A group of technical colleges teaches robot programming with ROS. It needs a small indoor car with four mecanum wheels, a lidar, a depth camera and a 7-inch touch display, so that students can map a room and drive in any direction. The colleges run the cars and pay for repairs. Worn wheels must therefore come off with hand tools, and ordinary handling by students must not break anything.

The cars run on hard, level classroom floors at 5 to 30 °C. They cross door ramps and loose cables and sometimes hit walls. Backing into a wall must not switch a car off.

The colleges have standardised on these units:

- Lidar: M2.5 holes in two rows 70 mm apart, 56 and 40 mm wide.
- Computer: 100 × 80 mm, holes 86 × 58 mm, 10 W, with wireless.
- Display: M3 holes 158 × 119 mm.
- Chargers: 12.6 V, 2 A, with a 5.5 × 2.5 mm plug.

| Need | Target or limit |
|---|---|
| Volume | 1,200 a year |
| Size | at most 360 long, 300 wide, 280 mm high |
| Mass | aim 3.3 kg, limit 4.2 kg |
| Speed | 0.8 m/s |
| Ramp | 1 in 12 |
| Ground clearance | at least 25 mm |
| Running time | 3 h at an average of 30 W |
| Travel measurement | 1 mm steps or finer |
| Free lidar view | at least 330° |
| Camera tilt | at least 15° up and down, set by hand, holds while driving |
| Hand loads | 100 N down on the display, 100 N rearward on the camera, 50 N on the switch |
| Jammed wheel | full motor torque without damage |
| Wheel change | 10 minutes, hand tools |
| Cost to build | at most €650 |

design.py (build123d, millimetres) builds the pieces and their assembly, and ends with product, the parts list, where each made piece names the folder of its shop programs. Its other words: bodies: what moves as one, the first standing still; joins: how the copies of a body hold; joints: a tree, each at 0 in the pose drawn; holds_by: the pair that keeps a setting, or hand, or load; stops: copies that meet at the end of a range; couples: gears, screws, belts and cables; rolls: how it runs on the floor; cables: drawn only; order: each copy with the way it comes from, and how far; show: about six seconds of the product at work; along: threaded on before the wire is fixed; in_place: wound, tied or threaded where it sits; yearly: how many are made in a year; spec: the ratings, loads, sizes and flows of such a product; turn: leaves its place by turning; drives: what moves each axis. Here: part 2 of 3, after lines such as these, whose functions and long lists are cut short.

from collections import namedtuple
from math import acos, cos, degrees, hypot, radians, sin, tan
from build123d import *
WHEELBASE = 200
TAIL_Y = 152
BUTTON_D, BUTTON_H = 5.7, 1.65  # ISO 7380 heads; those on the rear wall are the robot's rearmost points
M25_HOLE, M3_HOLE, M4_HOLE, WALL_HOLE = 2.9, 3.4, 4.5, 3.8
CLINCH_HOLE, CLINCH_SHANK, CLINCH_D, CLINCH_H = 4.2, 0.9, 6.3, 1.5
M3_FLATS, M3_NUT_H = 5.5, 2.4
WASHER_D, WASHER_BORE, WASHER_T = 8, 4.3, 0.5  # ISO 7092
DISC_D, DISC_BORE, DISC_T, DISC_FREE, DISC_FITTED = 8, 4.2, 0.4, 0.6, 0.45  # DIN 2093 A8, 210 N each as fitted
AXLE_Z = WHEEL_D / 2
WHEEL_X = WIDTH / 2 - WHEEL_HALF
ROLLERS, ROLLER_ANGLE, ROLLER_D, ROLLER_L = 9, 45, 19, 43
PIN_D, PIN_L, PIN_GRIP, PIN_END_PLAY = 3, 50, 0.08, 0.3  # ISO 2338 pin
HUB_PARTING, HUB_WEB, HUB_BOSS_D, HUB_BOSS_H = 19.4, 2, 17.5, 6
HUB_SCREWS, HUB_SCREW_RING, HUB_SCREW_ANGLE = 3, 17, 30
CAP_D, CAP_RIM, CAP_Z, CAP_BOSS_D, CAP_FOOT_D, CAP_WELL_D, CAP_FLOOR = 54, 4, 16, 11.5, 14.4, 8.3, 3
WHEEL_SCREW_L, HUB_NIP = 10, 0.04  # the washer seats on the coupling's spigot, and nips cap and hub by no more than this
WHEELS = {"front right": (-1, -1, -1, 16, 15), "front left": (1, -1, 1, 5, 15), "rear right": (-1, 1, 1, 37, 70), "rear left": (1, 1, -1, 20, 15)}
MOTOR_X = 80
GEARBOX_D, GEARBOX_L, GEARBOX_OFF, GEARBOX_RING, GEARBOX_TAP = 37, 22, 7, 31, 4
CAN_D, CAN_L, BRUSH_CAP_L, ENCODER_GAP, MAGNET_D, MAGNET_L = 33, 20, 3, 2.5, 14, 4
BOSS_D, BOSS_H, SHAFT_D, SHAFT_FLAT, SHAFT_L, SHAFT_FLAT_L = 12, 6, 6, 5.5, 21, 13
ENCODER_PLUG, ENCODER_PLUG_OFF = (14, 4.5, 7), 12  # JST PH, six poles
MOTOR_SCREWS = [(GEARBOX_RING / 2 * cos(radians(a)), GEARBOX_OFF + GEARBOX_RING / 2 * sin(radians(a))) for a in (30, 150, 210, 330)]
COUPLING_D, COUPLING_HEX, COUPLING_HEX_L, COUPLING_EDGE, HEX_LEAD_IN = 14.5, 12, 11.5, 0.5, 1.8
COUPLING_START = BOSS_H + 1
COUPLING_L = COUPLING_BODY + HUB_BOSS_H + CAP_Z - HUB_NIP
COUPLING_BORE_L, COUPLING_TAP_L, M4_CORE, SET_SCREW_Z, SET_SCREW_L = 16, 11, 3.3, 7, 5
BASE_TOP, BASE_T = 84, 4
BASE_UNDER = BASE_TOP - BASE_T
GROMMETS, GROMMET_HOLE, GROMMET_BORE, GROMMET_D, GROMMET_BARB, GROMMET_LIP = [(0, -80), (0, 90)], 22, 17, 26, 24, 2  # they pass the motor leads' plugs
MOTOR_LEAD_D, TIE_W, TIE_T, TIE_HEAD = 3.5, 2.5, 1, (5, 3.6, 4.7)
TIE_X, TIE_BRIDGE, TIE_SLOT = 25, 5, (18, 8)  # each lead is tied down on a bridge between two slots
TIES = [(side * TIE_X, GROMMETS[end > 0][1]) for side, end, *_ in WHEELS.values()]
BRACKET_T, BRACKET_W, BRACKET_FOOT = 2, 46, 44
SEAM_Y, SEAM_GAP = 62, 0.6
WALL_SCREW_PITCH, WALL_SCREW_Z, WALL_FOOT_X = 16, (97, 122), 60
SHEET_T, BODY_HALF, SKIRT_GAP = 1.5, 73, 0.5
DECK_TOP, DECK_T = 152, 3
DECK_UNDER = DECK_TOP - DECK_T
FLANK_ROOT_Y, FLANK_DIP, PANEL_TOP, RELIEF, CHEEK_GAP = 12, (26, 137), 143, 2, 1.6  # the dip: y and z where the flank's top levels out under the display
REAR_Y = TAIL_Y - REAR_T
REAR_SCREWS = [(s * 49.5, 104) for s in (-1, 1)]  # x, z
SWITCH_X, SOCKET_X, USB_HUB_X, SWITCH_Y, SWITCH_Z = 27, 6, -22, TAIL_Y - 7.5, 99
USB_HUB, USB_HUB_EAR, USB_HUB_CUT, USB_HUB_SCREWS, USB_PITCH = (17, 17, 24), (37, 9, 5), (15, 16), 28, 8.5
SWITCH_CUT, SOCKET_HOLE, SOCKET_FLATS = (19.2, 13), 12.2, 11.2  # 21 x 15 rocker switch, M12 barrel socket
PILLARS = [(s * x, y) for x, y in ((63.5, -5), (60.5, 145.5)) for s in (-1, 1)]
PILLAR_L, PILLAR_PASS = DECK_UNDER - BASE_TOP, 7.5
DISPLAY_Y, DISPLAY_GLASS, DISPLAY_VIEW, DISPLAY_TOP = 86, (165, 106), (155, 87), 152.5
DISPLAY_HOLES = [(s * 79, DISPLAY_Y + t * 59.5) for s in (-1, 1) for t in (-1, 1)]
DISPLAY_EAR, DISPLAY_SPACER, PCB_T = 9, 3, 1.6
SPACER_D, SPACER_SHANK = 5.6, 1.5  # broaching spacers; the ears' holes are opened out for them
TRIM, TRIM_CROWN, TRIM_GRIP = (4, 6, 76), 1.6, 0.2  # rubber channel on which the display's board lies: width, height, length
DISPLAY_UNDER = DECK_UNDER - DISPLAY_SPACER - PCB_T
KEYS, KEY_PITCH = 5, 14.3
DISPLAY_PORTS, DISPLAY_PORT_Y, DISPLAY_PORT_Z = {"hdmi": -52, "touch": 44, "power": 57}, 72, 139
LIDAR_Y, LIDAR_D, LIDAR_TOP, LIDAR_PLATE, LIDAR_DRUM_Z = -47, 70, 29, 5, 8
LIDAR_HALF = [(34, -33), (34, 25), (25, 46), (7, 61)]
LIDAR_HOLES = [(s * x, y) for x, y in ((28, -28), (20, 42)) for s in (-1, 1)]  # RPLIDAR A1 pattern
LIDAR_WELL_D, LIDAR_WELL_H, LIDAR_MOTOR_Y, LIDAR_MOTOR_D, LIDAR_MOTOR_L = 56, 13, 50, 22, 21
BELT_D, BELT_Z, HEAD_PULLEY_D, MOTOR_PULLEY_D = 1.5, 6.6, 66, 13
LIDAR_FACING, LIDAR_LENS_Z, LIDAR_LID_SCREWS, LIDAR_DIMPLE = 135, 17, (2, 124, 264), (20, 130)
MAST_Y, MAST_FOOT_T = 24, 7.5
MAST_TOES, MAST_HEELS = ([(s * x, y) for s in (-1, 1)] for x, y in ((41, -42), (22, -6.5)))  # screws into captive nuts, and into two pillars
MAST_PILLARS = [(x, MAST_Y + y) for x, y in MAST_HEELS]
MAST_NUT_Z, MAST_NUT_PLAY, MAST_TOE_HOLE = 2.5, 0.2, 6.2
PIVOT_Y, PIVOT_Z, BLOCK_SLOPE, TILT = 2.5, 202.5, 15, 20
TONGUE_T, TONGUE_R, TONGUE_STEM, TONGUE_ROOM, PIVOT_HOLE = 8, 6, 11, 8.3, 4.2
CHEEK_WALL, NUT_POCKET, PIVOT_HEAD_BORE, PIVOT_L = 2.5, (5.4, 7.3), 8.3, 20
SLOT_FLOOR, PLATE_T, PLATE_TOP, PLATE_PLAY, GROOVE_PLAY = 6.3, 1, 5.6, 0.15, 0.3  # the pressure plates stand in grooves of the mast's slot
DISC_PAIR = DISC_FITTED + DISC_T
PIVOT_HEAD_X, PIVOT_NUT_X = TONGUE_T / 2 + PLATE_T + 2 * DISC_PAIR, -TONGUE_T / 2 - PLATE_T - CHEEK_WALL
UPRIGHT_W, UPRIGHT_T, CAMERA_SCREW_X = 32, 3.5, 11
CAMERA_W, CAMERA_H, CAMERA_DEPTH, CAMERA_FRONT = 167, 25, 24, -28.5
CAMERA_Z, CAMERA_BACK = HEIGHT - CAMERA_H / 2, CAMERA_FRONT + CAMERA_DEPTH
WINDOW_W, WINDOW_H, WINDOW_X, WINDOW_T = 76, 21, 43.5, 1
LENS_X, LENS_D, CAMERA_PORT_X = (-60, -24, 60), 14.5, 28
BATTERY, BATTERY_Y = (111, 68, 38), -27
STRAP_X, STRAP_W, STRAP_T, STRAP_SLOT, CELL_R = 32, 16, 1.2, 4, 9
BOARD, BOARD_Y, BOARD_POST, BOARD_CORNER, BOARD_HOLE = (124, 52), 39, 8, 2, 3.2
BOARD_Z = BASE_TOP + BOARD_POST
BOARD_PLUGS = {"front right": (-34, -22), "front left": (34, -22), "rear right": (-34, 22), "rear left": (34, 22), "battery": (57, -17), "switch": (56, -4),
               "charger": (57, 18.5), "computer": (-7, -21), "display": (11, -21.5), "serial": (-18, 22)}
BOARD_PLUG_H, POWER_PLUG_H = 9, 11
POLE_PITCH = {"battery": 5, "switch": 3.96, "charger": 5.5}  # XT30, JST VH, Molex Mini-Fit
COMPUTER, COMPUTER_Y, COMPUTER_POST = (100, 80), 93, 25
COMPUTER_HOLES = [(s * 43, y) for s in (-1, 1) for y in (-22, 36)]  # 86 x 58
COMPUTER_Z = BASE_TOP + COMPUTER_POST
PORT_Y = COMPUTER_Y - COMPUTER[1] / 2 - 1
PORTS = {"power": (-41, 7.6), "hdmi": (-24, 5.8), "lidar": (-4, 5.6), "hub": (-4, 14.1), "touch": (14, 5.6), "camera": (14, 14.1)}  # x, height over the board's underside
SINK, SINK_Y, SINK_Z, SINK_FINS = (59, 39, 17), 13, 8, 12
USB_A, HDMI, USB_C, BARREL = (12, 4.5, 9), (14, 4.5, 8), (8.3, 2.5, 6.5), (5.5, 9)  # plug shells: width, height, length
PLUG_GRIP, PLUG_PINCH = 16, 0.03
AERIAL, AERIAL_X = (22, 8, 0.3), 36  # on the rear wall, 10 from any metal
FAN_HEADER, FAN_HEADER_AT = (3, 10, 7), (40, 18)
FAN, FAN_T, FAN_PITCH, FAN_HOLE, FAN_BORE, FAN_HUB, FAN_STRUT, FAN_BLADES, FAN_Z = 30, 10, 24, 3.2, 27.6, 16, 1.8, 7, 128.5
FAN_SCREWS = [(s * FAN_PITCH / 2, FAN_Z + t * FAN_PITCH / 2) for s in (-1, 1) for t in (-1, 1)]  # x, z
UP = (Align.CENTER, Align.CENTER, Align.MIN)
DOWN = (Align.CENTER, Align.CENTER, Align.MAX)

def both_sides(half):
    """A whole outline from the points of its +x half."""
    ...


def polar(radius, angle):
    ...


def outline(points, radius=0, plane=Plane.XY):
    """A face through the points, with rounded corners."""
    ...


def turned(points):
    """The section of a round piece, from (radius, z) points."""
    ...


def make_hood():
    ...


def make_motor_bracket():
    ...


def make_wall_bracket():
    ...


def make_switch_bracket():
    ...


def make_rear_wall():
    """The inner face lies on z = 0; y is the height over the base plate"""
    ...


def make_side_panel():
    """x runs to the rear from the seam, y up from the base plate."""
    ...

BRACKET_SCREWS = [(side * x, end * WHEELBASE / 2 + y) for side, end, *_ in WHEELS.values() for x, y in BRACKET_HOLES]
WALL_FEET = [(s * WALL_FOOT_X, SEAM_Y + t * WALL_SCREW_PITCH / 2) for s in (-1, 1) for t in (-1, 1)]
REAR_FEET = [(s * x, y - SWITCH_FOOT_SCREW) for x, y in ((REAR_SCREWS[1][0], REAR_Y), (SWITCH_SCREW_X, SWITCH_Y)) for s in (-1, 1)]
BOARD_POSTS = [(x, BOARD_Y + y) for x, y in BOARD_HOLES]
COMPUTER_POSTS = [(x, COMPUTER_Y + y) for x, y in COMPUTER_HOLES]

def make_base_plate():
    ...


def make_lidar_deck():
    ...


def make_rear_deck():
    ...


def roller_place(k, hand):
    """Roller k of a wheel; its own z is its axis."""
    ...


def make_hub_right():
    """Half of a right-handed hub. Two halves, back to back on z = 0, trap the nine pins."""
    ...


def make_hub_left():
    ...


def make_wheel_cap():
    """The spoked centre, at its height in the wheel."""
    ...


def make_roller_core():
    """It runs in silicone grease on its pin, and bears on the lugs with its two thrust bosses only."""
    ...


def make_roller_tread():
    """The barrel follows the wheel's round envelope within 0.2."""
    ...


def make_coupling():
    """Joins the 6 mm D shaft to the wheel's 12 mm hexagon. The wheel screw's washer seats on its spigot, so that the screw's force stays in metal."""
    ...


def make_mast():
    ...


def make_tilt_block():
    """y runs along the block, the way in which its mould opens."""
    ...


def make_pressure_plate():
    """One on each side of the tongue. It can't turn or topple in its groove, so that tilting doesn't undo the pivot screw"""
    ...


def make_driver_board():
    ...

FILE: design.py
# ---------------------------------------------------------------- bought units
def make_gearmotor():
    with BuildPart() as motor:
        with Locations((0, GEARBOX_OFF)):
            Cylinder(GEARBOX_D / 2, GEARBOX_L, align=DOWN)
            chamfer(motor.edges().filter_by(GeomType.CIRCLE), 0.5)
            Cylinder(CAN_D / 2, GEARBOX_L + CAN_L, align=DOWN)
            with PolarLocations(GEARBOX_RING / 2, 6, 30):
                Cylinder(1.5, GEARBOX_TAP, align=DOWN, mode=Mode.SUBTRACT)
        Cylinder(BOSS_D / 2, BOSS_H, align=UP)
        Cylinder(SHAFT_D / 2 + 0.02, 2 * BOSS_H, mode=Mode.SUBTRACT)
    return motor.part


def make_brush_cap():
    """The motor's end cap, with the encoder's magnet behind it; z = 0 is the can's end."""
    with BuildPart() as cap:
        Cylinder(CAN_D / 2 - 0.2, BRUSH_CAP_L, align=DOWN)
        Cylinder(5, BRUSH_CAP_L + ENCODER_GAP + PCB_T + 1, align=DOWN)
        with Locations((0, 0, -BRUSH_CAP_L - ENCODER_GAP - PCB_T - 1)):
            Cylinder(MAGNET_D / 2, MAGNET_L, align=DOWN)
    return cap.part


def make_encoder_board():
    """Two Hall sensors and a six-pole socket; z = 0 is the face toward the motor."""
    with BuildPart() as board:
        Cylinder(CAN_D / 2, PCB_T, align=DOWN)
        Cylinder(5, PCB_T, align=DOWN, mode=Mode.SUBTRACT)
        with Locations((0, 0, -PCB_T)):
            with PolarLocations(MAGNET_D / 2 + 1.5, 2, 45, 180):
                Box(1.5, 4, 4.5, align=DOWN)
            with Locations((0, -ENCODER_PLUG_OFF)):
                Box(*ENCODER_PLUG, align=DOWN)
    return board.part


def make_motor_shaft():
    with BuildPart() as shaft:
        with Locations((0, 0, SHAFT_L)):
            Cylinder(SHAFT_D / 2 - 0.015, SHAFT_L + BOSS_H - 0.1, align=DOWN)
        chamfer(shaft.edges().group_by(Axis.Z)[-1], 0.5)
        with Locations((0, SHAFT_FLAT, SHAFT_L)):
            Box(SHAFT_D, SHAFT_D, SHAFT_FLAT_L, align=DOWN, mode=Mode.SUBTRACT)
    return shaft.part


def make_lidar_base():
    with BuildPart() as base:
        extrude(outline(both_sides(LIDAR_HALF), 3), LIDAR_PLATE)
        Cylinder(LIDAR_WELL_D / 2, LIDAR_WELL_H, align=DOWN)
        Cylinder(LIDAR_WELL_D / 2 - 6, 2 * LIDAR_PLATE, mode=Mode.SUBTRACT)  # seat of the head's bearing
        with Locations((0, LIDAR_MOTOR_Y)):
            Cylinder(LIDAR_MOTOR_D / 2, LIDAR_MOTOR_L, align=DOWN)
            Cylinder(1.03, LIDAR_PLATE, align=UP, mode=Mode.SUBTRACT)
        with Locations(*[(*p, LIDAR_PLATE) for p in LIDAR_HOLES]):
            CounterBoreHole(M25_HOLE / 2, 2.8, 1.5, LIDAR_PLATE)
        with Locations((0, LIDAR_WELL_D / 2 - 8, -LIDAR_WELL_H)):  # socket of the lead
            Box(14, 6, 4, align=DOWN)
    return base.part


def make_lidar_head():
    r, neck, groove = LIDAR_D / 2, LIDAR_WELL_D / 2 - 6.05, HEAD_PULLEY_D / 2
    low = LIDAR_PLATE + 0.3
    with BuildPart() as head:
        revolve(turned([(0, 0.1 - LIDAR_PLATE), (neck, 0.1 - LIDAR_PLATE), (neck, low), (r, low), (r, low + 0.5), (groove, low + 0.5), (groove, LIDAR_DRUM_Z - 0.6), (r + 0.5, LIDAR_DRUM_Z - 0.6),
                        (r + 0.5, LIDAR_DRUM_Z), (r, LIDAR_DRUM_Z + 0.5), (r, LIDAR_TOP), (r / 2 + 1, LIDAR_TOP), (r / 2, LIDAR_TOP - 0.5), (0, LIDAR_TOP - 0.5)]), Axis.Z)
        fillet(head.edges().group_by(Axis.Z)[-1].sort_by(SortBy.LENGTH)[-1], 0.8)
        with Locations(*[(*polar(r - 6, a), LIDAR_TOP) for a in LIDAR_LID_SCREWS]):
            Cylinder(2, 2, align=DOWN, mode=Mode.SUBTRACT)
        with Locations(*[(*polar(r - 6, a), LIDAR_TOP - 2) for a in LIDAR_LID_SCREWS]):  # heads of the lid's screws
            Cone(1.7, 1.3, 1.4, align=UP)
            with Locations((0, 0, 1.4)), PolarLocations(0, 2, 0, 180):
                Box(1.8, 0.5, 0.7, align=DOWN, mode=Mode.SUBTRACT)
        with Locations((*polar(*LIDAR_DIMPLE), LIDAR_TOP)):
            Cylinder(1, 0.8, align=DOWN, mode=Mode.SUBTRACT)
        for turn, d in ((32, 7), (-32, 11)):  # laser and receiver
            with Locations(Rot(0, 0, LIDAR_FACING + turn) * Pos(r - 4, 0, LIDAR_LENS_Z) * Rot(0, 90, 0)):
                Cylinder(d / 2, 6, align=UP, mode=Mode.SUBTRACT)
                Sphere(d / 2 - 1)
    return head.part


def make_lidar_pulley():
    r, low = MOTOR_PULLEY_D / 2, LIDAR_PLATE + 0.3
    with BuildPart() as pulley:
        revolve(turned([(0, 0.1), (1, 0.1), (1, low), (r + 1.5, low), (r + 1.5, low + 0.5), (r, low + 0.5), (r, LIDAR_DRUM_Z - 0.6), (r + 1.5, LIDAR_DRUM_Z - 0.6), (r + 1.5, LIDAR_DRUM_Z), (0, LIDAR_DRUM_Z)]), Axis.Z)
    return pulley.part


def make_lidar_belt():
    big, small = (HEAD_PULLEY_D + BELT_D) / 2, (MOTOR_PULLEY_D + BELT_D) / 2
    leave = 90 - degrees(acos((big - small) / LIDAR_MOTOR_Y))
    (ax, ay), (bx, by) = polar(big, leave), polar(small, leave)
    with BuildPart() as belt:
        with BuildLine() as path:
            ThreePointArc((-ax, ay), (0, -big), (ax, ay))
            Line((ax, ay), (bx, LIDAR_MOTOR_Y + by))
            ThreePointArc((bx, LIDAR_MOTOR_Y + by), (0, LIDAR_MOTOR_Y + small), (-bx, LIDAR_MOTOR_Y + by))
            Line((-bx, LIDAR_MOTOR_Y + by), (-ax, ay))
        with BuildSketch(Plane(path.wire() @ 0, z_dir=path.wire() % 0)):
            Circle(BELT_D / 2)
        sweep(path=path.wire())
    return belt.part


def make_camera_housing():
    """z = 0 is the front, and z looks ahead."""
    with BuildPart() as housing:
        with BuildSketch():
            SlotOverall(CAMERA_W, CAMERA_H)
        extrude(amount=-CAMERA_DEPTH)
        fillet(housing.edges().group_by(Axis.Z)[0], 2)
        fillet(housing.edges().group_by(Axis.Z)[-1], 0.6)
        with BuildSketch() as bridge:  # the waist between the two windows lies back
            Rectangle(2 * WINDOW_X, CAMERA_H + 2)
            with GridLocations(2 * WINDOW_X, 0, 2, 1):
                SlotOverall(WINDOW_W + 2.4, WINDOW_H + 2.4, mode=Mode.SUBTRACT)
            Rectangle(CAMERA_H + 8, CAMERA_H + 2, mode=Mode.INTERSECT)
        extrude(amount=-1.5, mode=Mode.SUBTRACT)
        with BuildSketch(), GridLocations(2 * WINDOW_X, 0, 2, 1):
            SlotOverall(WINDOW_W, WINDOW_H)
        extrude(amount=-WINDOW_T, mode=Mode.SUBTRACT)
        with Locations(*[(x, 0) for x in LENS_X]):
            Cylinder(LENS_D / 2, 4, align=DOWN, mode=Mode.SUBTRACT)
        with Locations((0, 0, -CAMERA_DEPTH)):
            with GridLocations(2 * CAMERA_SCREW_X, 0, 2, 1):
                Cylinder(1.5, 6, align=UP, mode=Mode.SUBTRACT)
            with Locations((CAMERA_PORT_X, 0)):
                Box(*USB_C, align=UP, mode=Mode.SUBTRACT)
    return housing.part


def make_camera_window():
    with BuildPart() as window:
        with BuildSketch():
            with GridLocations(2 * WINDOW_X, 0, 2, 1):
                SlotOverall(WINDOW_W, WINDOW_H)
            with Locations(*[(x, 0) for x in LENS_X]):
                Circle(LENS_D / 2, mode=Mode.SUBTRACT)
        extrude(amount=-WINDOW_T)
    return window.part


def make_camera_lens():
    r = LENS_D / 2
    with BuildPart() as lens:
        with BuildSketch(Plane.XZ):
            with BuildLine():
                Polyline((0, -0.3), (0, -4), (r, -4), (r, -0.2), (r - 1.5, -0.2), (r - 3, -1.5))
                TangentArc((0, -0.3), (r - 3, -1.5), tangent=(1, 0))
            make_face()
        revolve(axis=Axis.Z)
    return lens.part


def make_display_board():
    """z = 0 is the underside of the display's board."""
    with BuildPart() as board:
        with BuildSketch():
            Rectangle(DISPLAY_GLASS[0] + 2, DISPLAY_GLASS[1])
            with Locations(*[(x, y - DISPLAY_Y - (y > DISPLAY_Y) * 2 + (y < DISPLAY_Y) * 2) for x, y in DISPLAY_HOLES]):
                RectangleRounded(DISPLAY_EAR, DISPLAY_EAR + 4, 2)
            with Locations(*[(x, y - DISPLAY_Y) for x, y in DISPLAY_HOLES]):
                Circle(CLINCH_HOLE / 2, mode=Mode.SUBTRACT)
        extrude(amount=PCB_T)
    return board.part


def make_display_fittings():
    """The five menu keys and the sockets, under the display's board."""
    level, mouth = DISPLAY_PORT_Z - DISPLAY_UNDER, DISPLAY_PORT_Y - DISPLAY_Y
    with BuildPart() as fittings:
        with Locations((2.5 - DISPLAY_GLASS[0] / 2, 0)), GridLocations(0, KEY_PITCH, 1, KEYS):
            Box(4, 7, 3.5, align=DOWN)
            with Locations(Location((-2, 0, -1.75), (0, -90, 0))):
                Cylinder(1.3, 1.5, align=UP)
        for name, x in DISPLAY_PORTS.items():
            width, height, length = HDMI if name == "hdmi" else USB_C
            with Locations((x, mouth, 0)):
                Box(width + 2, length + 3, height / 2 + 1 - level, align=(Align.CENTER, Align.MIN, Align.MAX))
            with Locations((x, mouth, level)):
                Box(width, length, height, align=(Align.CENTER, Align.MIN, Align.CENTER), mode=Mode.SUBTRACT)
    return fittings.part


def make_display_panel():
    top = DISPLAY_TOP - DISPLAY_UNDER - PCB_T
    with BuildPart() as panel:
        Box(*DISPLAY_GLASS, top, align=UP)
        chamfer(panel.edges().group_by(Axis.Z)[-1], 0.4)
        with Locations((0, 0, top)):
            Box(*DISPLAY_VIEW, 0.6, align=DOWN, mode=Mode.SUBTRACT)
    return panel.part


def make_display_glass():
    with BuildPart() as glass:
        Box(*DISPLAY_VIEW, 0.6, align=DOWN)
    return glass.part


def make_computer_board():
    with BuildPart() as board:
        with BuildSketch():
            RectangleRounded(*COMPUTER, 3)
            with Locations(*COMPUTER_HOLES):
                Circle(M25_HOLE / 2, mode=Mode.SUBTRACT)
        extrude(amount=PCB_T)
        with Locations((0, SINK_Y - 23, PCB_T)):  # the module's socket
            Box(72, 7, SINK_Z - PCB_T, align=UP)
        with Locations((0, SINK_Y, SINK_Z)):  # processor module
            Box(70, 45, 1.2, align=DOWN)
        with Locations((0, SINK_Y + 3, PCB_T)):  # M.2 wireless card
            Box(30, 22, 3, align=UP)
        with Locations((47, 7, PCB_T)):  # 40-pin header
            Box(5, 50, 8.5, align=UP)
        with Locations((*FAN_HEADER_AT, PCB_T)):
            Box(*FAN_HEADER, align=UP)
    return board.part


def make_computer_ports():
    front = PORT_Y - COMPUTER_Y
    with BuildPart() as ports:
        for x, width, depth, height in ((PORTS["power"][0], 9, 14, 11), (PORTS["hdmi"][0], 18, 17, 18), (PORTS["lidar"][0], 14.5, 17, 16), (PORTS["touch"][0], 14.5, 17, 16), (31.5, 16, 21, 13.5)):
            with Locations((x, front, PCB_T)):
                Box(width, depth, height, align=(Align.CENTER, Align.MIN, Align.MIN))
        for name, (x, z) in PORTS.items():
            with Locations(Location((x, front, z), (-90, 0, 0))):
                if name == "power":
                    Cylinder(BARREL[0] / 2, BARREL[1], align=UP, mode=Mode.SUBTRACT)
                else:
                    Box(*(HDMI if name == "hdmi" else USB_A), align=UP, mode=Mode.SUBTRACT)
    return ports.part


def make_heat_sink():
    pitch = (SINK[0] - 1.5) / (SINK_FINS - 1)
    with BuildPart() as sink:
        Box(*SINK[:2], 3, align=UP)
        with GridLocations(pitch, 0, SINK_FINS, 1):
            Box(1.5, *SINK[1:], align=UP)
    return sink.part


def make_fan_frame():
    with BuildPart() as frame:
        with BuildSketch():
            RectangleRounded(FAN, FAN, 2.5)
            Circle(FAN_BORE / 2, mode=Mode.SUBTRACT)
            with GridLocations(FAN_PITCH, FAN_PITCH, 2, 2):
                Circle(FAN_HOLE / 2, mode=Mode.SUBTRACT)
        extrude(amount=FAN_T)
        Cylinder(FAN_HUB / 2, FAN_STRUT, align=UP)
        with PolarLocations((FAN_HUB + FAN_BORE) / 4, 3, -90):
            Box((FAN_BORE - FAN_HUB) / 2 + 1, 3.4, FAN_STRUT, align=UP)
    return frame.part


def make_fan_rotor():
    low, high = FAN_STRUT + 0.4, FAN_T - 0.5
    with BuildPart() as rotor:
        with Locations((0, 0, (low + high) / 2)):
            with PolarLocations(FAN_HUB / 2 + 3, FAN_BLADES), Locations(Rot(45, 0, 0)):
                Box(8, high - low + 1, 0.7)
            Cylinder(FAN_BORE / 2 - 0.5, high - low, mode=Mode.INTERSECT)
            Cylinder(FAN_HUB / 2, high - low)
    return rotor.part


def make_usb_hub():
    """Two USB-A sockets, one above the other; its ears seat on z = 0."""
    with BuildPart() as hub:
        Box(*USB_HUB, align=DOWN)
        Box(*USB_HUB_EAR, align=DOWN)
        fillet(hub.edges().filter_by(Axis.Z), 1.5)
        Box(USB_HUB_CUT[0] - 0.5, USB_HUB_CUT[1] - 0.5, SHEET_T, align=UP)
        with GridLocations(USB_HUB_SCREWS, 0, 2, 1):
            Cylinder(1.5, USB_HUB_EAR[2], align=DOWN, mode=Mode.SUBTRACT)
        with Locations((0, 0, SHEET_T)), GridLocations(0, USB_PITCH, 1, 2):
            Box(*USB_A, align=DOWN, mode=Mode.SUBTRACT)
    return hub.part


def make_battery():
    with BuildPart() as pack:
        Box(*BATTERY, align=UP)
        fillet(pack.edges().filter_by(Axis.Y), CELL_R)
    return pack.part


def make_strap():
    """Round the battery and the base plate; z = 0 is the plate's top."""
    height = BATTERY[2] + BASE_T
    with BuildPart() as strap:
        with BuildSketch(Plane.YZ), Locations((0, height / 2 - BASE_T)):
            RectangleRounded(BATTERY[1] + 2 * STRAP_T, height + 2 * STRAP_T, STRAP_T)
            Rectangle(BATTERY[1], height, mode=Mode.SUBTRACT)
        extrude(amount=STRAP_W / 2, both=True)
    return strap.part


def make_cross_strap():
    """Holds the battery's ends, and passes over the other two straps."""
    end, top = BATTERY[0] / 2, BATTERY[2] + STRAP_T
    with BuildSketch() as inside:
        add(outline(both_sides([(STRAP_X + STRAP_W / 2, -BASE_T - STRAP_T), (end, -BASE_T), (end, top)])))
        fillet(inside.vertices().group_by(Axis.Y)[-1], CELL_R + STRAP_T)
    with BuildPart() as strap:
        with BuildSketch(Plane.XZ):
            offset(inside.sketch, STRAP_T)
            add(inside.sketch, mode=Mode.SUBTRACT)
        extrude(amount=STRAP_W / 2, both=True)
    return strap.part


def make_edge_trim():
    """Unloaded; z = 0 is the edge that it is pushed on."""
    with BuildPart() as trim:
        with BuildSketch(Plane.XZ):
            with Locations((0, TRIM_CROWN)):
                RectangleRounded(*TRIM[:2], 0.5, align=(Align.CENTER, Align.MAX))
            Rectangle(SHEET_T - TRIM_GRIP, TRIM[1], align=(Align.CENTER, Align.MAX), mode=Mode.SUBTRACT)
        extrude(amount=TRIM[2] / 2, both=True)
    return trim.part


def make_plug(shell, grip):
    """A moulded plug: the shell points to +z from the grip's front."""
    with BuildPart() as plug:
        Box(*grip, align=DOWN)
        fillet(plug.edges().filter_by(Axis.Z), 1.5)
        Box(shell[0], shell[1] + PLUG_PINCH, shell[2], align=UP)
    return plug.part


def make_barrel_plug():
    with BuildPart() as plug:
        Cylinder(4.5, PLUG_GRIP, align=DOWN)
        Cylinder((BARREL[0] + PLUG_PINCH) / 2, BARREL[1], align=UP)
    return plug.part


def make_aerial():
    with BuildPart() as foil:
        Box(*AERIAL, align=DOWN)
    return foil.part


def make_grommet():
    """The push-in kind for thick panels: its tapered lip goes straight through the hole."""
    bore, neck, tip = GROMMET_BORE / 2, GROMMET_HOLE / 2, -BASE_T - 1.5 * GROMMET_LIP
    with BuildPart() as grommet:
        revolve(turned([(bore, GROMMET_LIP), (GROMMET_D / 2, GROMMET_LIP), (GROMMET_D / 2, 0), (neck, 0), (neck, -BASE_T), (GROMMET_BARB / 2, -BASE_T),
                        (GROMMET_BARB / 2, -BASE_T - 0.5), (neck - 0.5, tip), (bore, tip)]), Axis.Z)
        fillet(grommet.edges().group_by(Axis.Z)[-1], 0.4 * GROMMET_LIP)
    return grommet.part


def make_cable_tie():
    """Drawn round a motor lead and a bridge of the base plate, whose top is z = 0"""
    half = TIE_BRIDGE / 2
    with BuildSketch() as inside:
        add(outline(both_sides([(half, -BASE_T), (half, 0), (MOTOR_LEAD_D / 2, MOTOR_LEAD_D)])))
        fillet(inside.vertices().group_by(Axis.Y)[-1], MOTOR_LEAD_D / 2 - 0.2)
    with BuildPart() as tie:
        with BuildSketch(Plane.YZ):
            offset(inside.sketch, TIE_T)
            add(inside.sketch, mode=Mode.SUBTRACT)
        extrude(amount=TIE_W / 2, both=True)
        with Locations((0, 0, -BASE_T - TIE_T / 2)):  # the head, its tail cut flush
            Box(TIE_HEAD[2], TIE_HEAD[0], TIE_HEAD[1], align=DOWN)
    return tie.part


def make_switch_housing():
    """21 x 15 rocker switch: its rim seats on z = 0."""
    length, width = SWITCH_CUT
    with BuildPart() as housing:
        Box(21, 15, 2, align=UP)
        fillet(housing.edges().filter_by(Axis.Z), 1)
        Box(length - 0.3, width - 0.3, 12.5, align=DOWN)
        for s in (-1, 1):  # snap wedges
            extrude(outline([(s * (length / 2 - 0.2), -1.2), (s * (length / 2 + 0.55), -2.4), (s * (length / 2 - 0.2), -8)], plane=Plane.XZ), 3, both=True)
        with Locations((0, 0, -4.6)):
            Box(length - 2.3, width - 1.7, 10, align=UP, mode=Mode.SUBTRACT)
        with Locations(Location((0, 0, 1), (90, 0, 0))):
            Cylinder(0.65, width - 0.8, mode=Mode.SUBTRACT)
        with Locations((0, 0, -12.5), (7, 0, -12.5)):  # 4.8 mm push-on tabs
            Box(0.8, 4.8, 7.5, align=DOWN)
    return housing.part


def make_switch_rocker():
    r = SWITCH_CUT[0] / 2 - 1.3
    with BuildPart() as rocker:
        with BuildSketch(Plane(Location((0, 0, 1), (0, -10, 0)) * Plane.XZ.location)):
            Circle(r)
            Polygon((0, 1.3), (-r, 2.8), (-r, -2), (r, -2), (r, 2.8), align=None, mode=Mode.INTERSECT)
        extrude(amount=SWITCH_CUT[1] / 2 - 1, both=True)
        with Locations(Location((0, 0, 1), (90, 0, 0))):
            Cylinder(0.6, SWITCH_CUT[1] - 0.9)
    return rocker.part


def make_charge_socket():
    """5.5 x 2.5 barrel socket, M12: its flange seats on z = 0."""
    with BuildPart() as socket:
        Cylinder(6, 14, align=DOWN)
        Box(12, SOCKET_FLATS - 0.2, 28, mode=Mode.INTERSECT)
        Cylinder(6.9, 2, align=UP)
        with Locations((0, 0, -8)):
            Cylinder(3.15, 10, align=UP, mode=Mode.SUBTRACT)
            Cylinder(1.2, 9, align=UP)
        with Locations((0, 0, -14), (0, -4, -14)):
            Box(2.2, 0.4, 4.5, align=DOWN)
    return socket.part


# ---------------------------------------------------------------- standard parts
def make_pan_screw(d, length):
    """ISO 7045, and tapping screws with the same head."""
    head, height = {2.5: (5, 2.1), 2.9: (5.5, 2.4), 3: (5.6, 2.4), 4: (8, 3.1)}[d]
    with BuildPart() as screw:
        Cylinder(head / 2, height, align=UP)
        fillet(screw.edges().group_by(Axis.Z)[-1], height / 2)
        Cylinder(d / 2, length, align=DOWN)
        with Locations((0, 0, height)), PolarLocations(0, 2, 0, 180):
            Box(head / 2, 0.7, height / 2, align=DOWN, mode=Mode.SUBTRACT)
    return screw.part


def make_socket_screw(length, head=4):
    """M4: ISO 4762, or without a head ISO 4026."""
    with BuildPart() as screw:
        Cylinder(2, length, align=DOWN)
        chamfer(screw.edges().group_by(Axis.Z)[0], 0.45)
        if head:
            Cylinder(3.5, head, align=UP)
        with BuildSketch(Plane.XY.offset(head)):
            RegularPolygon(1.5 if head else 1, 6, major_radius=False)
        extrude(amount=-2, mode=Mode.SUBTRACT)
    return screw.part


def make_button_screw(length):
    """ISO 7380, M3."""
    with BuildPart() as screw:
        Cylinder(BUTTON_D / 2, BUTTON_H, align=UP)
        fillet(screw.edges().group_by(Axis.Z)[-1], BUTTON_H - 0.2)
        Cylinder(1.5, length, align=DOWN)
        with BuildSketch(Plane.XY.offset(BUTTON_H)):
            RegularPolygon(1, 6, major_radius=False)
        extrude(amount=-1.1, mode=Mode.SUBTRACT)
    return screw.part


def make_hexagon(d, flats, height, depth=None):
    """A nut, or a standoff tapped so deep from each end."""
    with BuildPart() as nut:
        with BuildSketch():
            RegularPolygon(flats / 2, 6, major_radius=False)
        extrude(amount=height)
        with Locations((0, 0, 0), (0, 0, height - (depth or height))):
            Cylinder(d / 2, depth or height, align=UP, mode=Mode.SUBTRACT)
    return nut.part


def make_lock_nut(d):
    """ISO 10511."""
    flats, body, height = {3: (5.5, 2.4, 4), 4: (7, 3.2, 5)}[d]
    with BuildPart() as nut:
        add(make_hexagon(d, flats, body))
        Cylinder(flats / 2 - 0.2, height, align=UP)
        Cylinder(d / 2, height, align=UP, mode=Mode.SUBTRACT)
    return nut.part


def make_disc_spring():
    """Unloaded; its inner edge lies on z = 0."""
    with BuildPart() as disc:
        revolve(turned([(DISC_BORE / 2, 0), (DISC_D / 2, DISC_FREE - DISC_T), (DISC_D / 2, DISC_FREE), (DISC_BORE / 2, DISC_T)]), Axis.Z)
    return disc.part


def make_washer():
    with BuildPart() as washer:
        Cylinder(WASHER_D / 2, WASHER_T, align=UP)
        Hole(WASHER_BORE / 2)
    return washer.part


def make_display_spacer():
    """Its knurled shank is pressed into the display's ear."""
    with BuildPart() as spacer:
        Cylinder(SPACER_D / 2, DISPLAY_SPACER, align=UP)
        Cylinder(CLINCH_HOLE / 2, SPACER_SHANK, align=DOWN)
        Hole(1.5)
    return spacer.part


def make_clinch_nut(d):
    with BuildPart() as nut:
        Cylinder(CLINCH_D / 2, CLINCH_H, align=UP)
        Cylinder(CLINCH_HOLE / 2, CLINCH_SHANK, align=DOWN)
        Cylinder(d / 2, 4 * CLINCH_H, mode=Mode.SUBTRACT)
    return nut.part


def make_roller_pin():
    with BuildPart() as pin:
        Cylinder(PIN_D / 2, PIN_L, align=UP)
        chamfer(pin.edges().filter_by(GeomType.CIRCLE), 0.3)
    return pin.part


# ---------------------------------------------------------------- places
def facing(point, z, x=None):
    """A place whose z axis points along z."""
    return Plane(point, x_dir=x, z_dir=z).location


def upright(points, z, way=1):
    return [facing((x, y, z), (0, 0, way), (1, 0, 0)) for x, y in points]


MOTORS = [facing((side * MOTOR_X, end * WHEELBASE / 2, AXLE_Z), (side, 0, 0), (0, side, 0)) for side, end, *_ in WHEELS.values()]
SHAFTS = [motor * Rot(0, 0, row[3]) for motor, row in zip(MOTORS, WHEELS.values())]
HUBS = [shaft * Pos(0, 0, WHEEL_X - MOTOR_X) for shaft in SHAFTS]
HANDS = [row[2] for row in WHEELS.values()]
ROLLER_PLACES = [hub * roller_place(k, hand) for hub, hand in zip(HUBS, HANDS) for k in range(ROLLERS)]
WALL_BRACKETS = [facing((s * (BODY_HALF - SHEET_T), SEAM_Y, BASE_TOP), (0, 0, 1), (s, 0, 0)) for s in (-1, 1)]
WALL_SCREWS = [(s, SEAM_Y + t * WALL_SCREW_PITCH / 2, z) for s in (-1, 1) for t in (-1, 1) for z in WALL_SCREW_Z]
LIDAR = Pos(0, LIDAR_Y, DECK_TOP)
LIDAR_SCREWS = [(x, LIDAR_Y + y) for x, y in LIDAR_HOLES]
MAST_FEET = [(x, MAST_Y + y) for x, y in MAST_TOES]
PIVOT = facing((0, PIVOT_Y, PIVOT_Z), (1, 0, 0), (0, *polar(1, BLOCK_SLOPE + 90)))
CAMERA = facing((0, CAMERA_FRONT, CAMERA_Z), (0, -1, 0), (1, 0, 0))
DISPLAY = Pos(0, DISPLAY_Y, DISPLAY_UNDER)
SWITCH, SOCKET = (facing((x, SWITCH_Y, SWITCH_Z), (0, 1, 0), (-1, 0, 0)) for x in (SWITCH_X, SOCKET_X))
USB_PANEL = facing((USB_HUB_X, SWITCH_Y - SHEET_T, SWITCH_Z), (0, 1, 0), (-1, 0, 0))
COOLER = facing((0, REAR_Y - FAN_T, FAN_Z), (0, 1, 0), (0, 0, -1))
PORT = {name: facing((x, PORT_Y, COMPUTER_Z + z), (0, 1, 0), (1, 0, 0)) for name, (x, z) in PORTS.items()}
DISPLAY_PORT = {name: facing((x, DISPLAY_PORT_Y, DISPLAY_PORT_Z), (0, 1, 0), (1, 0, 0)) for name, x in DISPLAY_PORTS.items()}
HOOD_UNDER = DECK_UNDER - SHEET_T

if __name__ == "__main__":
    motor_bracket, wall_bracket, side_panel = make_motor_bracket(), make_wall_bracket(), make_side_panel()
    gearmotor, brush_cap, encoder, shaft = make_gearmotor(), make_brush_cap(), make_encoder_board(), make_motor_shaft()
    hub_right, hub_left, cap, coupling = make_hub_right(), make_hub_left(), make_wheel_cap(), make_coupling()
    core, tread, pin = make_roller_core(), make_roller_tread(), make_roller_pin()
    m3 = {length: make_pan_screw(3, length) for length in (5, 6, 8, 10, 16)}
    m25 = {length: make_pan_screw(2.5, length) for length in (6, 8, 10)}
    hub_screw, wheel_screw, set_screw = make_pan_screw(2.9, 9.5), make_socket_screw(WHEEL_SCREW_L), make_socket_screw(SET_SCREW_L, 0)
    clinch, lidar_nut, mast_nut, fan_nut = make_clinch_nut(3), make_clinch_nut(2.5), make_hexagon(3, M3_FLATS, M3_NUT_H), make_lock_nut(3)
    display_screw, rear_screw, fan_screw, washer = make_button_screw(10), make_button_screw(8), make_button_screw(20), make_washer()
    pillar, board_post, computer_post = make_hexagon(3, M3_FLATS, PILLAR_L, 8), make_hexagon(3, M3_FLATS, BOARD_POST), make_hexagon(2.5, 5, COMPUTER_POST, 7)
    spacer, disc, tie, trim, pressure_plate = make_display_spacer(), make_disc_spring(), make_cable_tie(), make_edge_trim(), make_pressure_plate()
    usb_a, usb_c, hdmi = make_plug(USB_A, (15.5, 7.5, PLUG_GRIP)), make_plug(USB_C, (11.5, 6, PLUG_GRIP)), make_plug(HDMI, (19, 8, PLUG_GRIP))
    lens, strap, grommet, aerial = make_camera_lens(), make_strap(), make_grommet(), make_aerial()
    halves = (Rot(180, 0, 0), Rot(0, 0, 0))

    assembly = Compound(children=[
        Pos(0, 0, BASE_UNDER) * make_base_plate(),  # Base plate-1
        facing((0, 0, DECK_UNDER), (0, 0, -1), (-1, 0, 0)) * make_hood(),  # Hood-1
        *[facing((x, SEAM_Y, BASE_TOP), (1, 0, 0), (0, 1, 0)) * side_panel for x in (-BODY_HALF, BODY_HALF - SHEET_T)],  # Side panel
        facing((0, REAR_Y, BASE_TOP), (0, 1, 0), (-1, 0, 0)) * make_rear_wall(),  # Rear wall-1
        Pos(0, REAR_Y, BASE_TOP) * make_switch_bracket(),  # Switch bracket-1
        *[place * wall_bracket for place in WALL_BRACKETS],  # Wall bracket
        Pos(0, 0, DECK_UNDER) * make_lidar_deck(),  # Lidar deck-1
        Pos(0, 0, DECK_UNDER) * make_rear_deck(),  # Rear deck-1
        *[place * pillar for place in upright(PILLARS + MAST_PILLARS, BASE_TOP)],  # Deck pillar
        *[place * grommet for place in upright(GROMMETS, BASE_TOP)],  # Grommet
        *[place * tie for place in upright(TIES, BASE_TOP)],  # Cable tie

        *[facing((side * (MOTOR_X + BRACKET_T), end * WHEELBASE / 2, BASE_UNDER), (0, 0, -1), (side, 0, 0)) * motor_bracket for side, end, *_ in WHEELS.values()],  # Motor bracket
        *[place * gearmotor for place in MOTORS],  # Gearmotor
        *[place * Pos(0, GEARBOX_OFF, -GEARBOX_L - CAN_L) * brush_cap for place in MOTORS],  # Brush cap
        *[place * Pos(0, GEARBOX_OFF, -GEARBOX_L - CAN_L - BRUSH_CAP_L - ENCODER_GAP) * encoder for place in MOTORS],  # Encoder board
        *[place * shaft for place in SHAFTS],  # Motor shaft
        *[place * Pos(0, 0, COUPLING_START) * coupling for place in SHAFTS],  # Coupling
        *[place * Pos(0, SHAFT_FLAT - SHAFT_D / 2 + SET_SCREW_L, COUPLING_START + SET_SCREW_Z) * Rot(-90, 0, 0) * set_screw for place in SHAFTS],  # Set screw
        *[place * half * hub_right for place, hand in zip(HUBS, HANDS) if hand > 0 for half in halves],  # Hub half right
        *[place * half * hub_left for place, hand in zip(HUBS, HANDS) if hand < 0 for half in halves],  # Hub half left
        *[place * Pos(*polar(HUB_SCREW_RING, hand * HUB_SCREW_ANGLE + k * 360 / HUB_SCREWS), HUB_WEB) * hub_screw for place, hand in zip(HUBS, HANDS) for k in range(HUB_SCREWS)],  # Hub screw
        *[place * Rot(0, 0, row[4] - row[3]) * cap for place, row in zip(HUBS, WHEELS.values())],  # Wheel cap
        *[place * Pos(0, 0, CAP_Z - HUB_NIP) * washer for place in HUBS],  # Wheel washer
        *[place * Pos(0, 0, CAP_Z - HUB_NIP + WASHER_T) * wheel_screw for place in HUBS],  # Wheel screw
        *[place * Pos(0, 0, -PIN_L / 2) * pin for place in ROLLER_PLACES],  # Roller pin
        *[place * core for place in ROLLER_PLACES],  # Roller core
        *[place * tread for place in ROLLER_PLACES],  # Roller tread

        LIDAR * make_lidar_base(),  # Lidar base-1
        LIDAR * make_lidar_head(),  # Lidar head-1
        LIDAR * Pos(0, LIDAR_MOTOR_Y) * make_lidar_pulley(),  # Lidar pulley-1
        LIDAR * Pos(0, 0, BELT_Z) * make_lidar_belt(),  # Lidar belt-1
        Pos(0, MAST_Y, DECK_TOP) * make_mast(),  # Mast-1
        *[place * mast_nut for place in upright(MAST_FEET, DECK_TOP + MAST_NUT_Z)],  # Mast nut
        Pos(0, PIVOT_Y, PIVOT_Z) * Rot(BLOCK_SLOPE, 0, 0) * make_tilt_block(),  # Tilt block-1
        *[PIVOT * Pos(0, 0, x) * Rot(0, 0, -90) * pressure_plate for x in (TONGUE_T / 2, -TONGUE_T / 2 - PLATE_T)],  # Pressure plate
        *[PIVOT * Pos(0, 0, PIVOT_HEAD_X - DISC_PAIR) * half * Pos(0, 0, z) * disc for half in halves for z in (0, DISC_T)],  # Disc spring
        PIVOT * Pos(0, 0, PIVOT_HEAD_X) * make_pan_screw(4, PIVOT_L),  # Pivot screw-1
        PIVOT * Pos(0, 0, PIVOT_NUT_X) * Rot(180, 0, 0) * make_lock_nut(4),  # Pivot nut-1
        CAMERA * make_camera_housing(),  # Camera housing-1
        CAMERA * make_camera_window(),  # Camera windows-1
        *[CAMERA * Pos(x, 0) * lens for x in LENS_X],  # Camera lens

        DISPLAY * make_display_board(),  # Display board-1
        DISPLAY * make_display_fittings(),  # Display keys and sockets-1
        DISPLAY * Pos(0, 0, PCB_T) * make_display_panel(),  # Display panel-1
        Pos(0, DISPLAY_Y, DISPLAY_TOP) * make_display_glass(),  # Display screen-1
        *[place * spacer for place in upright(DISPLAY_HOLES, DISPLAY_UNDER + PCB_T)],  # Display spacer
        *[Pos(s * (BODY_HALF - SHEET_T / 2), DISPLAY_Y + (DISPLAY_GLASS[1] - TRIM[2]) / 2, PANEL_TOP) * trim for s in (-1, 1)],  # Edge trim

        Pos(0, BATTERY_Y, BASE_TOP) * make_battery(),  # Battery-1
        *[Pos(s * STRAP_X, BATTERY_Y, BASE_TOP) * strap for s in (-1, 1)],  # Battery strap
        Pos(0, BATTERY_Y, BASE_TOP) * make_cross_strap(),  # Cross strap-1
        Pos(0, BOARD_Y, BOARD_Z) * make_driver_board(),  # Driver board-1
        *[place * board_post for place in upright(BOARD_POSTS, BASE_TOP)],  # Board standoff
        Pos(0, COMPUTER_Y, COMPUTER_Z) * make_computer_board(),  # Computer board-1
        Pos(0, COMPUTER_Y, COMPUTER_Z) * make_computer_ports(),  # Computer ports-1
        Pos(0, COMPUTER_Y + SINK_Y, COMPUTER_Z + SINK_Z) * make_heat_sink(),  # Heat sink-1
        *[place * computer_post for place in upright(COMPUTER_POSTS, BASE_TOP)],  # Computer standoff
        COOLER * make_fan_frame(),  # Fan frame-1
        COOLER * make_fan_rotor(),  # Fan rotor-1
        *[facing((s * AERIAL_X, REAR_Y, FAN_Z), (0, 1, 0), (1, 0, 0)) * aerial for s in (-1, 1)],  # Aerial
        SWITCH * make_switch_housing(),  # Main switch-1
        SWITCH * make_switch_rocker(),  # Switch rocker-1
        SOCKET * make_charge_socket(),  # Charging socket-1
        SOCKET * Pos(0, 0, -SHEET_T) * Rot(180, 0, 0) * make_hexagon(12, 14, 3),  # Socket nut-1
        USB_PANEL * make_usb_hub(),  # USB hub-1
        *[PORT[name] * usb_a for name in ("touch", "camera", "hub")],  # USB-A plug
        PORT["lidar"] * make_plug(USB_A, (15.5, 7.5, PLUG_GRIP + 2)),  # Serial adapter-1
        USB_PANEL * Pos(0, USB_PITCH / 2, SHEET_T) * Rot(180, 0, 0) * make_plug(USB_A, (14, 6.5, 7)),  # Gamepad receiver-1
        PORT["power"] * make_barrel_plug(),  # Barrel plug-1
        *[place * hdmi for place in (PORT["hdmi"], DISPLAY_PORT["hdmi"])],  # HDMI plug
        *[place * usb_c for place in (DISPLAY_PORT["touch"], DISPLAY_PORT["power"], CAMERA * Pos(CAMERA_PORT_X, 0, -CAMERA_DEPTH))],  # USB-C plug

        *[place * clinch for place in upright(BRACKET_SCREWS, BASE_UNDER - BRACKET_T, -1)],  # Clinch nut
        *[place * clinch for place in upright(WALL_FEET, BASE_TOP + BRACKET_T)],  # Clinch nut
        *[facing((s * (BODY_HALF - SHEET_T - BRACKET_T), y, z), (-s, 0, 0)) * clinch for s, y, z in WALL_SCREWS],  # Clinch nut
        *[place * clinch for place in upright(REAR_FEET, BASE_TOP + SHEET_T)],  # Clinch nut
        *[facing((x, REAR_Y - SHEET_T, z), (0, -1, 0)) * clinch for x, z in REAR_SCREWS],  # Clinch nut
        *[place * Pos(x, y, BRACKET_T) * m3[5] for place in MOTORS for x, y in MOTOR_SCREWS],  # Motor screw
        *[place * m3[8] for place in upright(BRACKET_SCREWS, BASE_TOP)],  # Bracket screw
        *[place * m3[8] for place in upright(WALL_FEET + REAR_FEET + PILLARS + MAST_PILLARS + BOARD_POSTS, BASE_UNDER, -1)],  # Floor screw
        *[place * m3[5] for place in upright(BOARD_POSTS, BOARD_Z + PCB_T)],  # Board screw
        *[facing((s * BODY_HALF, y, z), (s, 0, 0)) * m3[6] for s, y, z in WALL_SCREWS],  # Wall screw
        *[facing((x, TAIL_Y, z), (0, 1, 0)) * rear_screw for x, z in REAR_SCREWS],  # Rear wall screw
        *[facing((x, TAIL_Y, z), (0, 1, 0)) * fan_screw for x, z in FAN_SCREWS],  # Fan screw
        *[facing((x, REAR_Y - FAN_T, z), (0, -1, 0), (1, 0, 0)) * fan_nut for x, z in FAN_SCREWS],  # Fan nut
        *[USB_PANEL * Pos(s * USB_HUB_SCREWS / 2, 0, SHEET_T) * m3[6] for s in (-1, 1)],  # USB hub screw
        *[place * m3[8] for place in upright(PILLARS[:2], DECK_TOP)],  # Deck screw
        *[place * m3[8] for place in upright(PILLARS[2:], DECK_TOP)],  # Rear deck screw
        *[place * m3[10] for place in upright(MAST_FEET, HOOD_UNDER, -1)],  # Mast screw
        *[place * m3[16] for place in upright(MAST_PILLARS, DECK_TOP + MAST_FOOT_T)],  # Mast pillar screw
        *[facing((s * CAMERA_SCREW_X, CAMERA_BACK + UPRIGHT_T, CAMERA_Z), (0, 1, 0)) * m3[8] for s in (-1, 1)],  # Camera screw
        *[place * display_screw for place in upright(DISPLAY_HOLES, DECK_TOP)],  # Display screw
        *[place * m25[10] for place in upright(LIDAR_SCREWS, DECK_TOP + LIDAR_PLATE - 1.5)],  # Lidar screw
        *[place * lidar_nut for place in upright(LIDAR_SCREWS, HOOD_UNDER, -1)],  # Lidar nut
        *[place * m25[8] for place in upright(COMPUTER_POSTS, BASE_UNDER, -1)],  # Standoff screw
        *[place * m25[6] for place in upright(COMPUTER_POSTS, COMPUTER_Z + PCB_T)],  # Computer screw
    ])


# ---------------------------------------------------------------- product
def copies(name, count, first=1):
    return [f"{name}-{n}" for n in range(first, first + count)]


def spot(place, point=(0, 0, 0)):
    return [round(v, 4) for v in (place * Pos(*point)).position]


def axis(place, way=(0, 0, 1)):
    return [round(v, 6) for v in (place * Pos(*way)).position - place.position]


def put(names, way=None, travel=30):
    return {"put": [names] if isinstance(names, str) else names, **({"from": list(way), "travel": travel} if way else {})}


def made(folder, material, finish):
    return {"folder": folder, "material": material, "finish": finish}


def bought(name, material, finish, grams, **more):
    return {"bought": name, "material": material, "finish": finish, "grams": grams, **more}


def tapped(d, pitch, *runs, male=False):
    return [{"male": male, "d": d, "pitch": pitch, "from": list(a), "to": list(b)} for a, b in runs]


def standoff(d, pitch, flats, length, depth, grams):
    runs = ((0, 0, 0), (0, 0, depth)), ((0, 0, length), (0, 0, length - depth))
    return bought(f"brass pillar M{d} x {length}, hexagon {flats}, tapped at both ends", "brass", "brass", grams, threads=tapped(d, pitch, *runs))


def lead(d, finish, *points):
    """A cable through (point, direction) pairs; a third item names a body other than the frame."""
    return {"d": d, "finish": finish, "through": [[p[2] if len(p) > 2 else "frame", list(p[0]), list(p[1])] for p in points]}


ABOVE, BELOW, AHEAD, BEHIND, LEFT, RIGHT = (0, 0, 1), (0, 0, -1), (0, -1, 0), (0, 1, 0), (1, 0, 0), (-1, 0, 0)
CORNERS = list(WHEELS)
HUB_HALVES = [copies("Hub half right" if hand > 0 else "Hub half left", 2, 1 + 2 * HANDS[:i].count(hand)) for i, hand in enumerate(HANDS)]
ROLLER_NAMES = [f"{corner} roller {k + 1}" for corner in CORNERS for k in range(ROLLERS)]
GEARMOTOR = "gear motor JGB37-520, 37 mm, 12 V 4.8 W, 1:30, 0.1 N m rated, 0.98 N m and 2.8 A stalled, with two-channel Hall encoder, 360 lines"
LIDAR_UNIT = "360 degree laser scanner (lidar), 12 m, 8000 samples a second, 5 V 2 W, with its motor and belt"
CAMERA_UNIT = "USB depth camera with infrared projector, infrared and colour cameras, 5 V 2.5 W"
DISPLAY_UNIT = "7 inch HDMI capacitive touch display, 5 V 3 W"
COMPUTER_UNIT = "quad-core ARM computer 100 x 80, with cooling fins, wireless, 5 V 10 W"
FAN_UNIT = "axial fan 30 x 30 x 10, 5 V, 7 m3/h"
SWITCH_UNIT = "rectangular rocker switch 21 x 15, cut-out 19.2 x 13, 1-pole, 10 A"
SOCKET_UNIT = "charging socket for a 5.5 x 2.5 barrel plug, M12 with thin nut, 24 V 5 A"
SHEET, BLACK = "aluminium 5052-H32", "#1b1b1d paint"


def drive_steps(i):
    """Gearmotor i on its bracket."""
    n, out = i + 1, axis(MOTORS[i])
    return [put(f"Motor bracket-{n}"), put(copies("Clinch nut", 4, 4 * i + 1), BELOW, 10),
            put([f"{part}-{n}" for part in ("Gearmotor", "Brush cap", "Encoder board", "Motor shaft")], [-v for v in out], 70), put(copies("Motor screw", 4, 4 * i + 1), out, 15)]


def wheel_steps(i):
    """The rollers' pins are pressed into their seats in the inner hub half, and the funnels of the outer half find their free ends."""
    out, numbers = axis(HUBS[i]), range(i * ROLLERS + 1, (i + 1) * ROLLERS + 1)
    rollers = [{"group": ROLLER_NAMES[n - 1], "steps": [put(f"Roller core-{n}"), *[put(f"Roller {part}-{n}", axis(ROLLER_PLACES[n - 1]), PIN_L + 5) for part in ("tread", "pin")]]} for n in numbers]
    return [*rollers, put(HUB_HALVES[i][0]), put([f"@{ROLLER_NAMES[n - 1]}" for n in numbers], out, 50), put(HUB_HALVES[i][1], out, 50),
            put(copies("Hub screw", HUB_SCREWS, HUB_SCREWS * i + 1), out, 40)]


def mounting_steps(i):
    n, out = i + 1, axis(HUBS[i])
    return [put(f"Coupling-{n}", out, 30), put(f"Set screw-{n}", axis(SHAFTS[i], (0, 1, 0)), 8), {"group": f"{CORNERS[i]} wheel", "steps": wheel_steps(i)},
            put(f"@{CORNERS[i]} wheel", out, 50), put(f"Wheel cap-{n}", out, 25),
            {"group": f"{CORNERS[i]} screw", "steps": [put(f"Wheel screw-{n}"), put(f"Wheel washer-{n}", [-v for v in out], 12)]}, put(f"@{CORNERS[i]} screw", out, 30)]


def plug_top(name, dx=0, dy=0, high=BOARD_PLUG_H):
    x, y = BOARD_PLUGS[name]
    return x + dx, BOARD_Y + y + dy, BOARD_Z + PCB_T + high


def port_back(name, grip=PLUG_GRIP):
    return spot(PORT[name], (0, 0, -grip))


def display_back(name):
    return spot(DISPLAY_PORT[name], (0, 0, -PLUG_GRIP))


def motor_lead(i):
    """Slants through the grommet, is tied down beside it, and runs on to its socket."""
    side, end = WHEELS[CORNERS[i]][:2]
    plug, (x, y) = spot(MOTORS[i], (0, GEARBOX_OFF - ENCODER_PLUG_OFF, -GEARBOX_L - CAN_L - BRUSH_CAP_L - ENCODER_GAP - PCB_T - ENCODER_PLUG[2])), TIES[i]
    lane, floor = y + side * (MOTOR_LEAD_D / 2 + 0.2), BASE_TOP + MOTOR_LEAD_D / 2
    way = [(plug, (-side, 0, 0)), ((side * 3.5, (plug[1] + lane) / 2 + side * 1.2, 58), (-side * 0.45, -end * 0.35, 1)), ((-side * 0.5, lane, 80), (side * 0.45, 0, 1)),
           ((side * 11, lane, floor + 3), (side, 0, 0)), ((x, y, floor), (side, 0, 0))]
    if end < 0:
        way += [((side * 40, y + 3, 104), (0, 0.3, 1)), ((side * 38, y + 26, OVER_BATTERY + 1), BEHIND), ((side * 35, 3, OVER_BATTERY + 1), BEHIND), (plug_top(CORNERS[i], high=20), BELOW), (plug_top(CORNERS[i]), BELOW)]
    else:
        way += [((side * 37.5, y - 11, floor + 6), (0, -1, 0.6)), (plug_top(CORNERS[i], dy=4, high=4), AHEAD)]
    return lead(MOTOR_LEAD_D, "black rubber", *way)


def pole(name, sign):
    return plug_top(name, dy=sign * POLE_PITCH[name] / 2, high=POWER_PLUG_H)


def switch_lead(sign, tab):
    """From J2 along the left wall and under the computer to the switch."""
    start, lane = pole("switch", sign), 63.5 - 1.5 * sign
    return lead(2.2, "red rubber", (start, ABOVE), ((lane - 2, start[1] + 10, 116 - 1.5 * sign), (0.3, 1, 0)), ((lane, 72, 107), (0, 1, -0.5)), ((48, 98 - 2 * sign, SWITCH_Z), (-1, 0.4, 0)), (spot(SWITCH, (tab, 0, -20)), BEHIND))


def charger_lead(sign, colour, tag):
    start, level = pole("charger", sign), 94 - 1.3 * sign
    return lead(2.2, colour, (start, ABOVE), ((57 - 1.2 * sign, start[1] + 9, 120 - 1.2 * sign), BEHIND), ((56 - 1.2 * sign, 82 - sign, 104), (0, 0.4, -1)), ((40, 102 - sign, level), (-1, 0.3, 0)), ((20, 108 - sign, level), (-1, 0.3, 0)),
                (spot(SOCKET, (0, tag, -18.5)), BEHIND))


def display_lead(d, port, *points):
    """Its loop over the battery lets the display be plugged in before it is laid in its bay."""
    return lead(d, "black rubber", *points, ((DISPLAY_PORTS[port], -5, DISPLAY_PORT_Z - 1), BEHIND), (display_back(port), BEHIND))


OVER_BATTERY, BATTERY_BACK = BASE_TOP + BATTERY[2] + 5, BATTERY_Y + BATTERY[1] / 2
POLES = (("black rubber", -1), ("red rubber", 1))

product = {
    "name": "ROS mecanum wheel lidar car",
    "yearly": 1200,
    "pieces": {
        "Base plate": made("base_plate", "aluminium 6061-T6", BLACK),
        "Hood": made("hood", SHEET, BLACK),
        "Side panel": made("side_panel", SHEET, BLACK),
        "Rear wall": made("rear_wall", "acrylic", "#121214 plastic"),
        "Switch bracket": made("switch_bracket", SHEET, BLACK),
        "Wall bracket": made("wall_bracket", SHEET, BLACK),
        "Motor bracket": made("motor_bracket", SHEET, BLACK),
        "Lidar deck": made("lidar_deck", "acrylic", "#121214 plastic"),
        "Rear deck": made("rear_deck", "acrylic", "#121214 plastic"),
        "Mast": made("mast", "resin", "#222224 paint"),
        "Tilt block": made("tilt_block", "PA6-GF30", "#222224 plastic"),
        "Pressure plate": made("pressure_plate", "stainless steel 304", "stainless steel"),
        "Hub half right": made("hub_half_right", "ABS", "#18181a plastic"),
        "Hub half left": made("hub_half_left", "ABS", "#18181a plastic"),
        "Wheel cap": made("wheel_cap", "ABS", "#a4a6a8 plastic"),
        "Roller core": made("roller_core", "PA6", "white plastic"),
        "Roller tread": made("roller_tread", "TPE", "black rubber"),
        "Coupling": {**made("coupling", "aluminium 6061-T6", "aluminium"),
                     "threads": tapped(4, 0.7, ((0, 0, COUPLING_L), (0, 0, COUPLING_L - COUPLING_TAP_L)), ((0, COUPLING_D / 2, SET_SCREW_Z), (0, SHAFT_D / 2, SET_SCREW_Z)))},
        "Driver board": made("driver_board", "FR4", "green plastic"),

        "Gearmotor": bought(GEARMOTOR, "steel", "zinc steel", 130, threads=tapped(3, 0.5, *[((x, y, 0), (x, y, -GEARBOX_TAP)) for x, y in MOTOR_SCREWS])),
        "Brush cap": bought(GEARMOTOR, "PA6", "black plastic", 9),
        "Encoder board": bought(GEARMOTOR, "FR4", "#1d5c34 plastic", 4),
        "Motor shaft": bought(GEARMOTOR, "steel", "steel", 7),
        "Lidar base": bought(LIDAR_UNIT, "ABS", "#18181a plastic", 95),
        "Lidar head": bought(LIDAR_UNIT, "ABS", "#202022 plastic", 72),
        "Lidar pulley": bought(LIDAR_UNIT, "acetal (POM)", "black plastic", 2),
        "Lidar belt": bought(LIDAR_UNIT, "rubber", "black rubber", 1),
        "Camera housing": bought(CAMERA_UNIT, "ABS", "#e6e6e8 plastic", 95, threads=tapped(3, 0.5, *[((x, 0, -CAMERA_DEPTH), (x, 0, 6 - CAMERA_DEPTH)) for x in (-CAMERA_SCREW_X, CAMERA_SCREW_X)])),
        "Camera windows": bought(CAMERA_UNIT, "acrylic", "#444446 plastic", 3),
        "Camera lens": bought(CAMERA_UNIT, "glass", "#15152a plastic", 2),
        "Display board": bought(DISPLAY_UNIT, "FR4", "#d8d8d4 plastic", 60),
        "Display keys and sockets": bought(DISPLAY_UNIT, "steel", "nickel", 8),
        "Display panel": bought(DISPLAY_UNIT, "glass", "#2a2a2d plastic", 140),
        "Display screen": bought(DISPLAY_UNIT, "glass", "#55565a plastic", 20),
        "Computer board": bought(COMPUTER_UNIT, "FR4", "#15301f plastic", 62),
        "Computer ports": bought(COMPUTER_UNIT, "steel", "nickel", 32),
        "Heat sink": bought(COMPUTER_UNIT, "aluminium", "black paint", 45),
        "Fan frame": bought(FAN_UNIT, "pbt, glass-filled", "black plastic", 5.2),
        "Fan rotor": bought(FAN_UNIT, "pbt, glass-filled, on a steel ring magnet", "dark grey plastic", 3.6),
        "USB hub": bought("USB 2.0 hub with two USB-A sockets for a panel, moulded on its cable, 5 V", "pvc", "black plastic", 12,
                          threads=tapped(3, 0.5, *[((x, 0, 0), (x, 0, -USB_HUB_EAR[2])) for x in (-USB_HUB_SCREWS / 2, USB_HUB_SCREWS / 2)])),
        "Aerial": bought("self-adhesive foil aerial, 2.4 and 5 GHz, with coaxial lead", "PET", "black plastic", 0.2),
        "Battery": bought("lithium-ion battery pack 3S4P 18650, 11.1 V (12.6 V full), 10 Ah, with protection board, thermistor and XT30 plug", "PVC", "#202226 plastic", 560),
        "Battery strap": bought("hook-and-loop strap 16 x 300", "fabric", "black fabric", 2, flexible=True),
        "Cross strap": bought("hook-and-loop strap 16 x 400", "fabric", "black fabric", 3, flexible=True),
        "Main switch": bought(SWITCH_UNIT, "pa66", "black plastic", 3),
        "Switch rocker": bought(SWITCH_UNIT, "pa66", "black plastic", 1),
        "Charging socket": bought(SOCKET_UNIT, "pa6, glass-filled", "black plastic", 2.5, threads=tapped(12, 1, ((0, 0, -14), (0, 0, 0)), male=True)),
        "Socket nut": bought(SOCKET_UNIT, "brass, nickel-plated", "nickel", 1.5, threads=tapped(12, 1, ((0, 0, 0), (0, 0, 3)))),
        "USB-A plug": bought("USB plug, USB-A, moulded on a 3.5 mm cable, 2 A", "pvc", "black plastic", 6),
        "USB-C plug": bought("USB plug, USB-C, moulded on a 3.5 mm cable, 3 A", "pvc", "black plastic", 4),
        "HDMI plug": bought("HDMI plug, type A, moulded on a slim 4 mm cable", "pvc", "black plastic", 7),
        "Barrel plug": bought("DC barrel plug 5.5 x 2.1, moulded on its cable, 5 A", "pvc", "black plastic", 4),
        "Serial adapter": bought("USB-A to serial adapter for the lidar, 5 V", "ABS", "black plastic", 4),
        "Gamepad receiver": bought("USB-A receiver for a 2.4 GHz gamepad", "ABS", "black plastic", 2),
        "Grommet": bought("rubber grommet, push-in, for a 22 mm hole, 22 x 17, 4 mm panel", "rubber", "black rubber", 2, flexible=True),
        "Edge trim": bought("rubber U-channel 4 x 6 for 1.5 mm sheet, cut to 76", "rubber", "black rubber", 1.6, flexible=True),
        "Cable tie": bought("cable tie 2.5 x 100, nylon, 80 N", "pa66", "black plastic", 0.3, flexible=True),
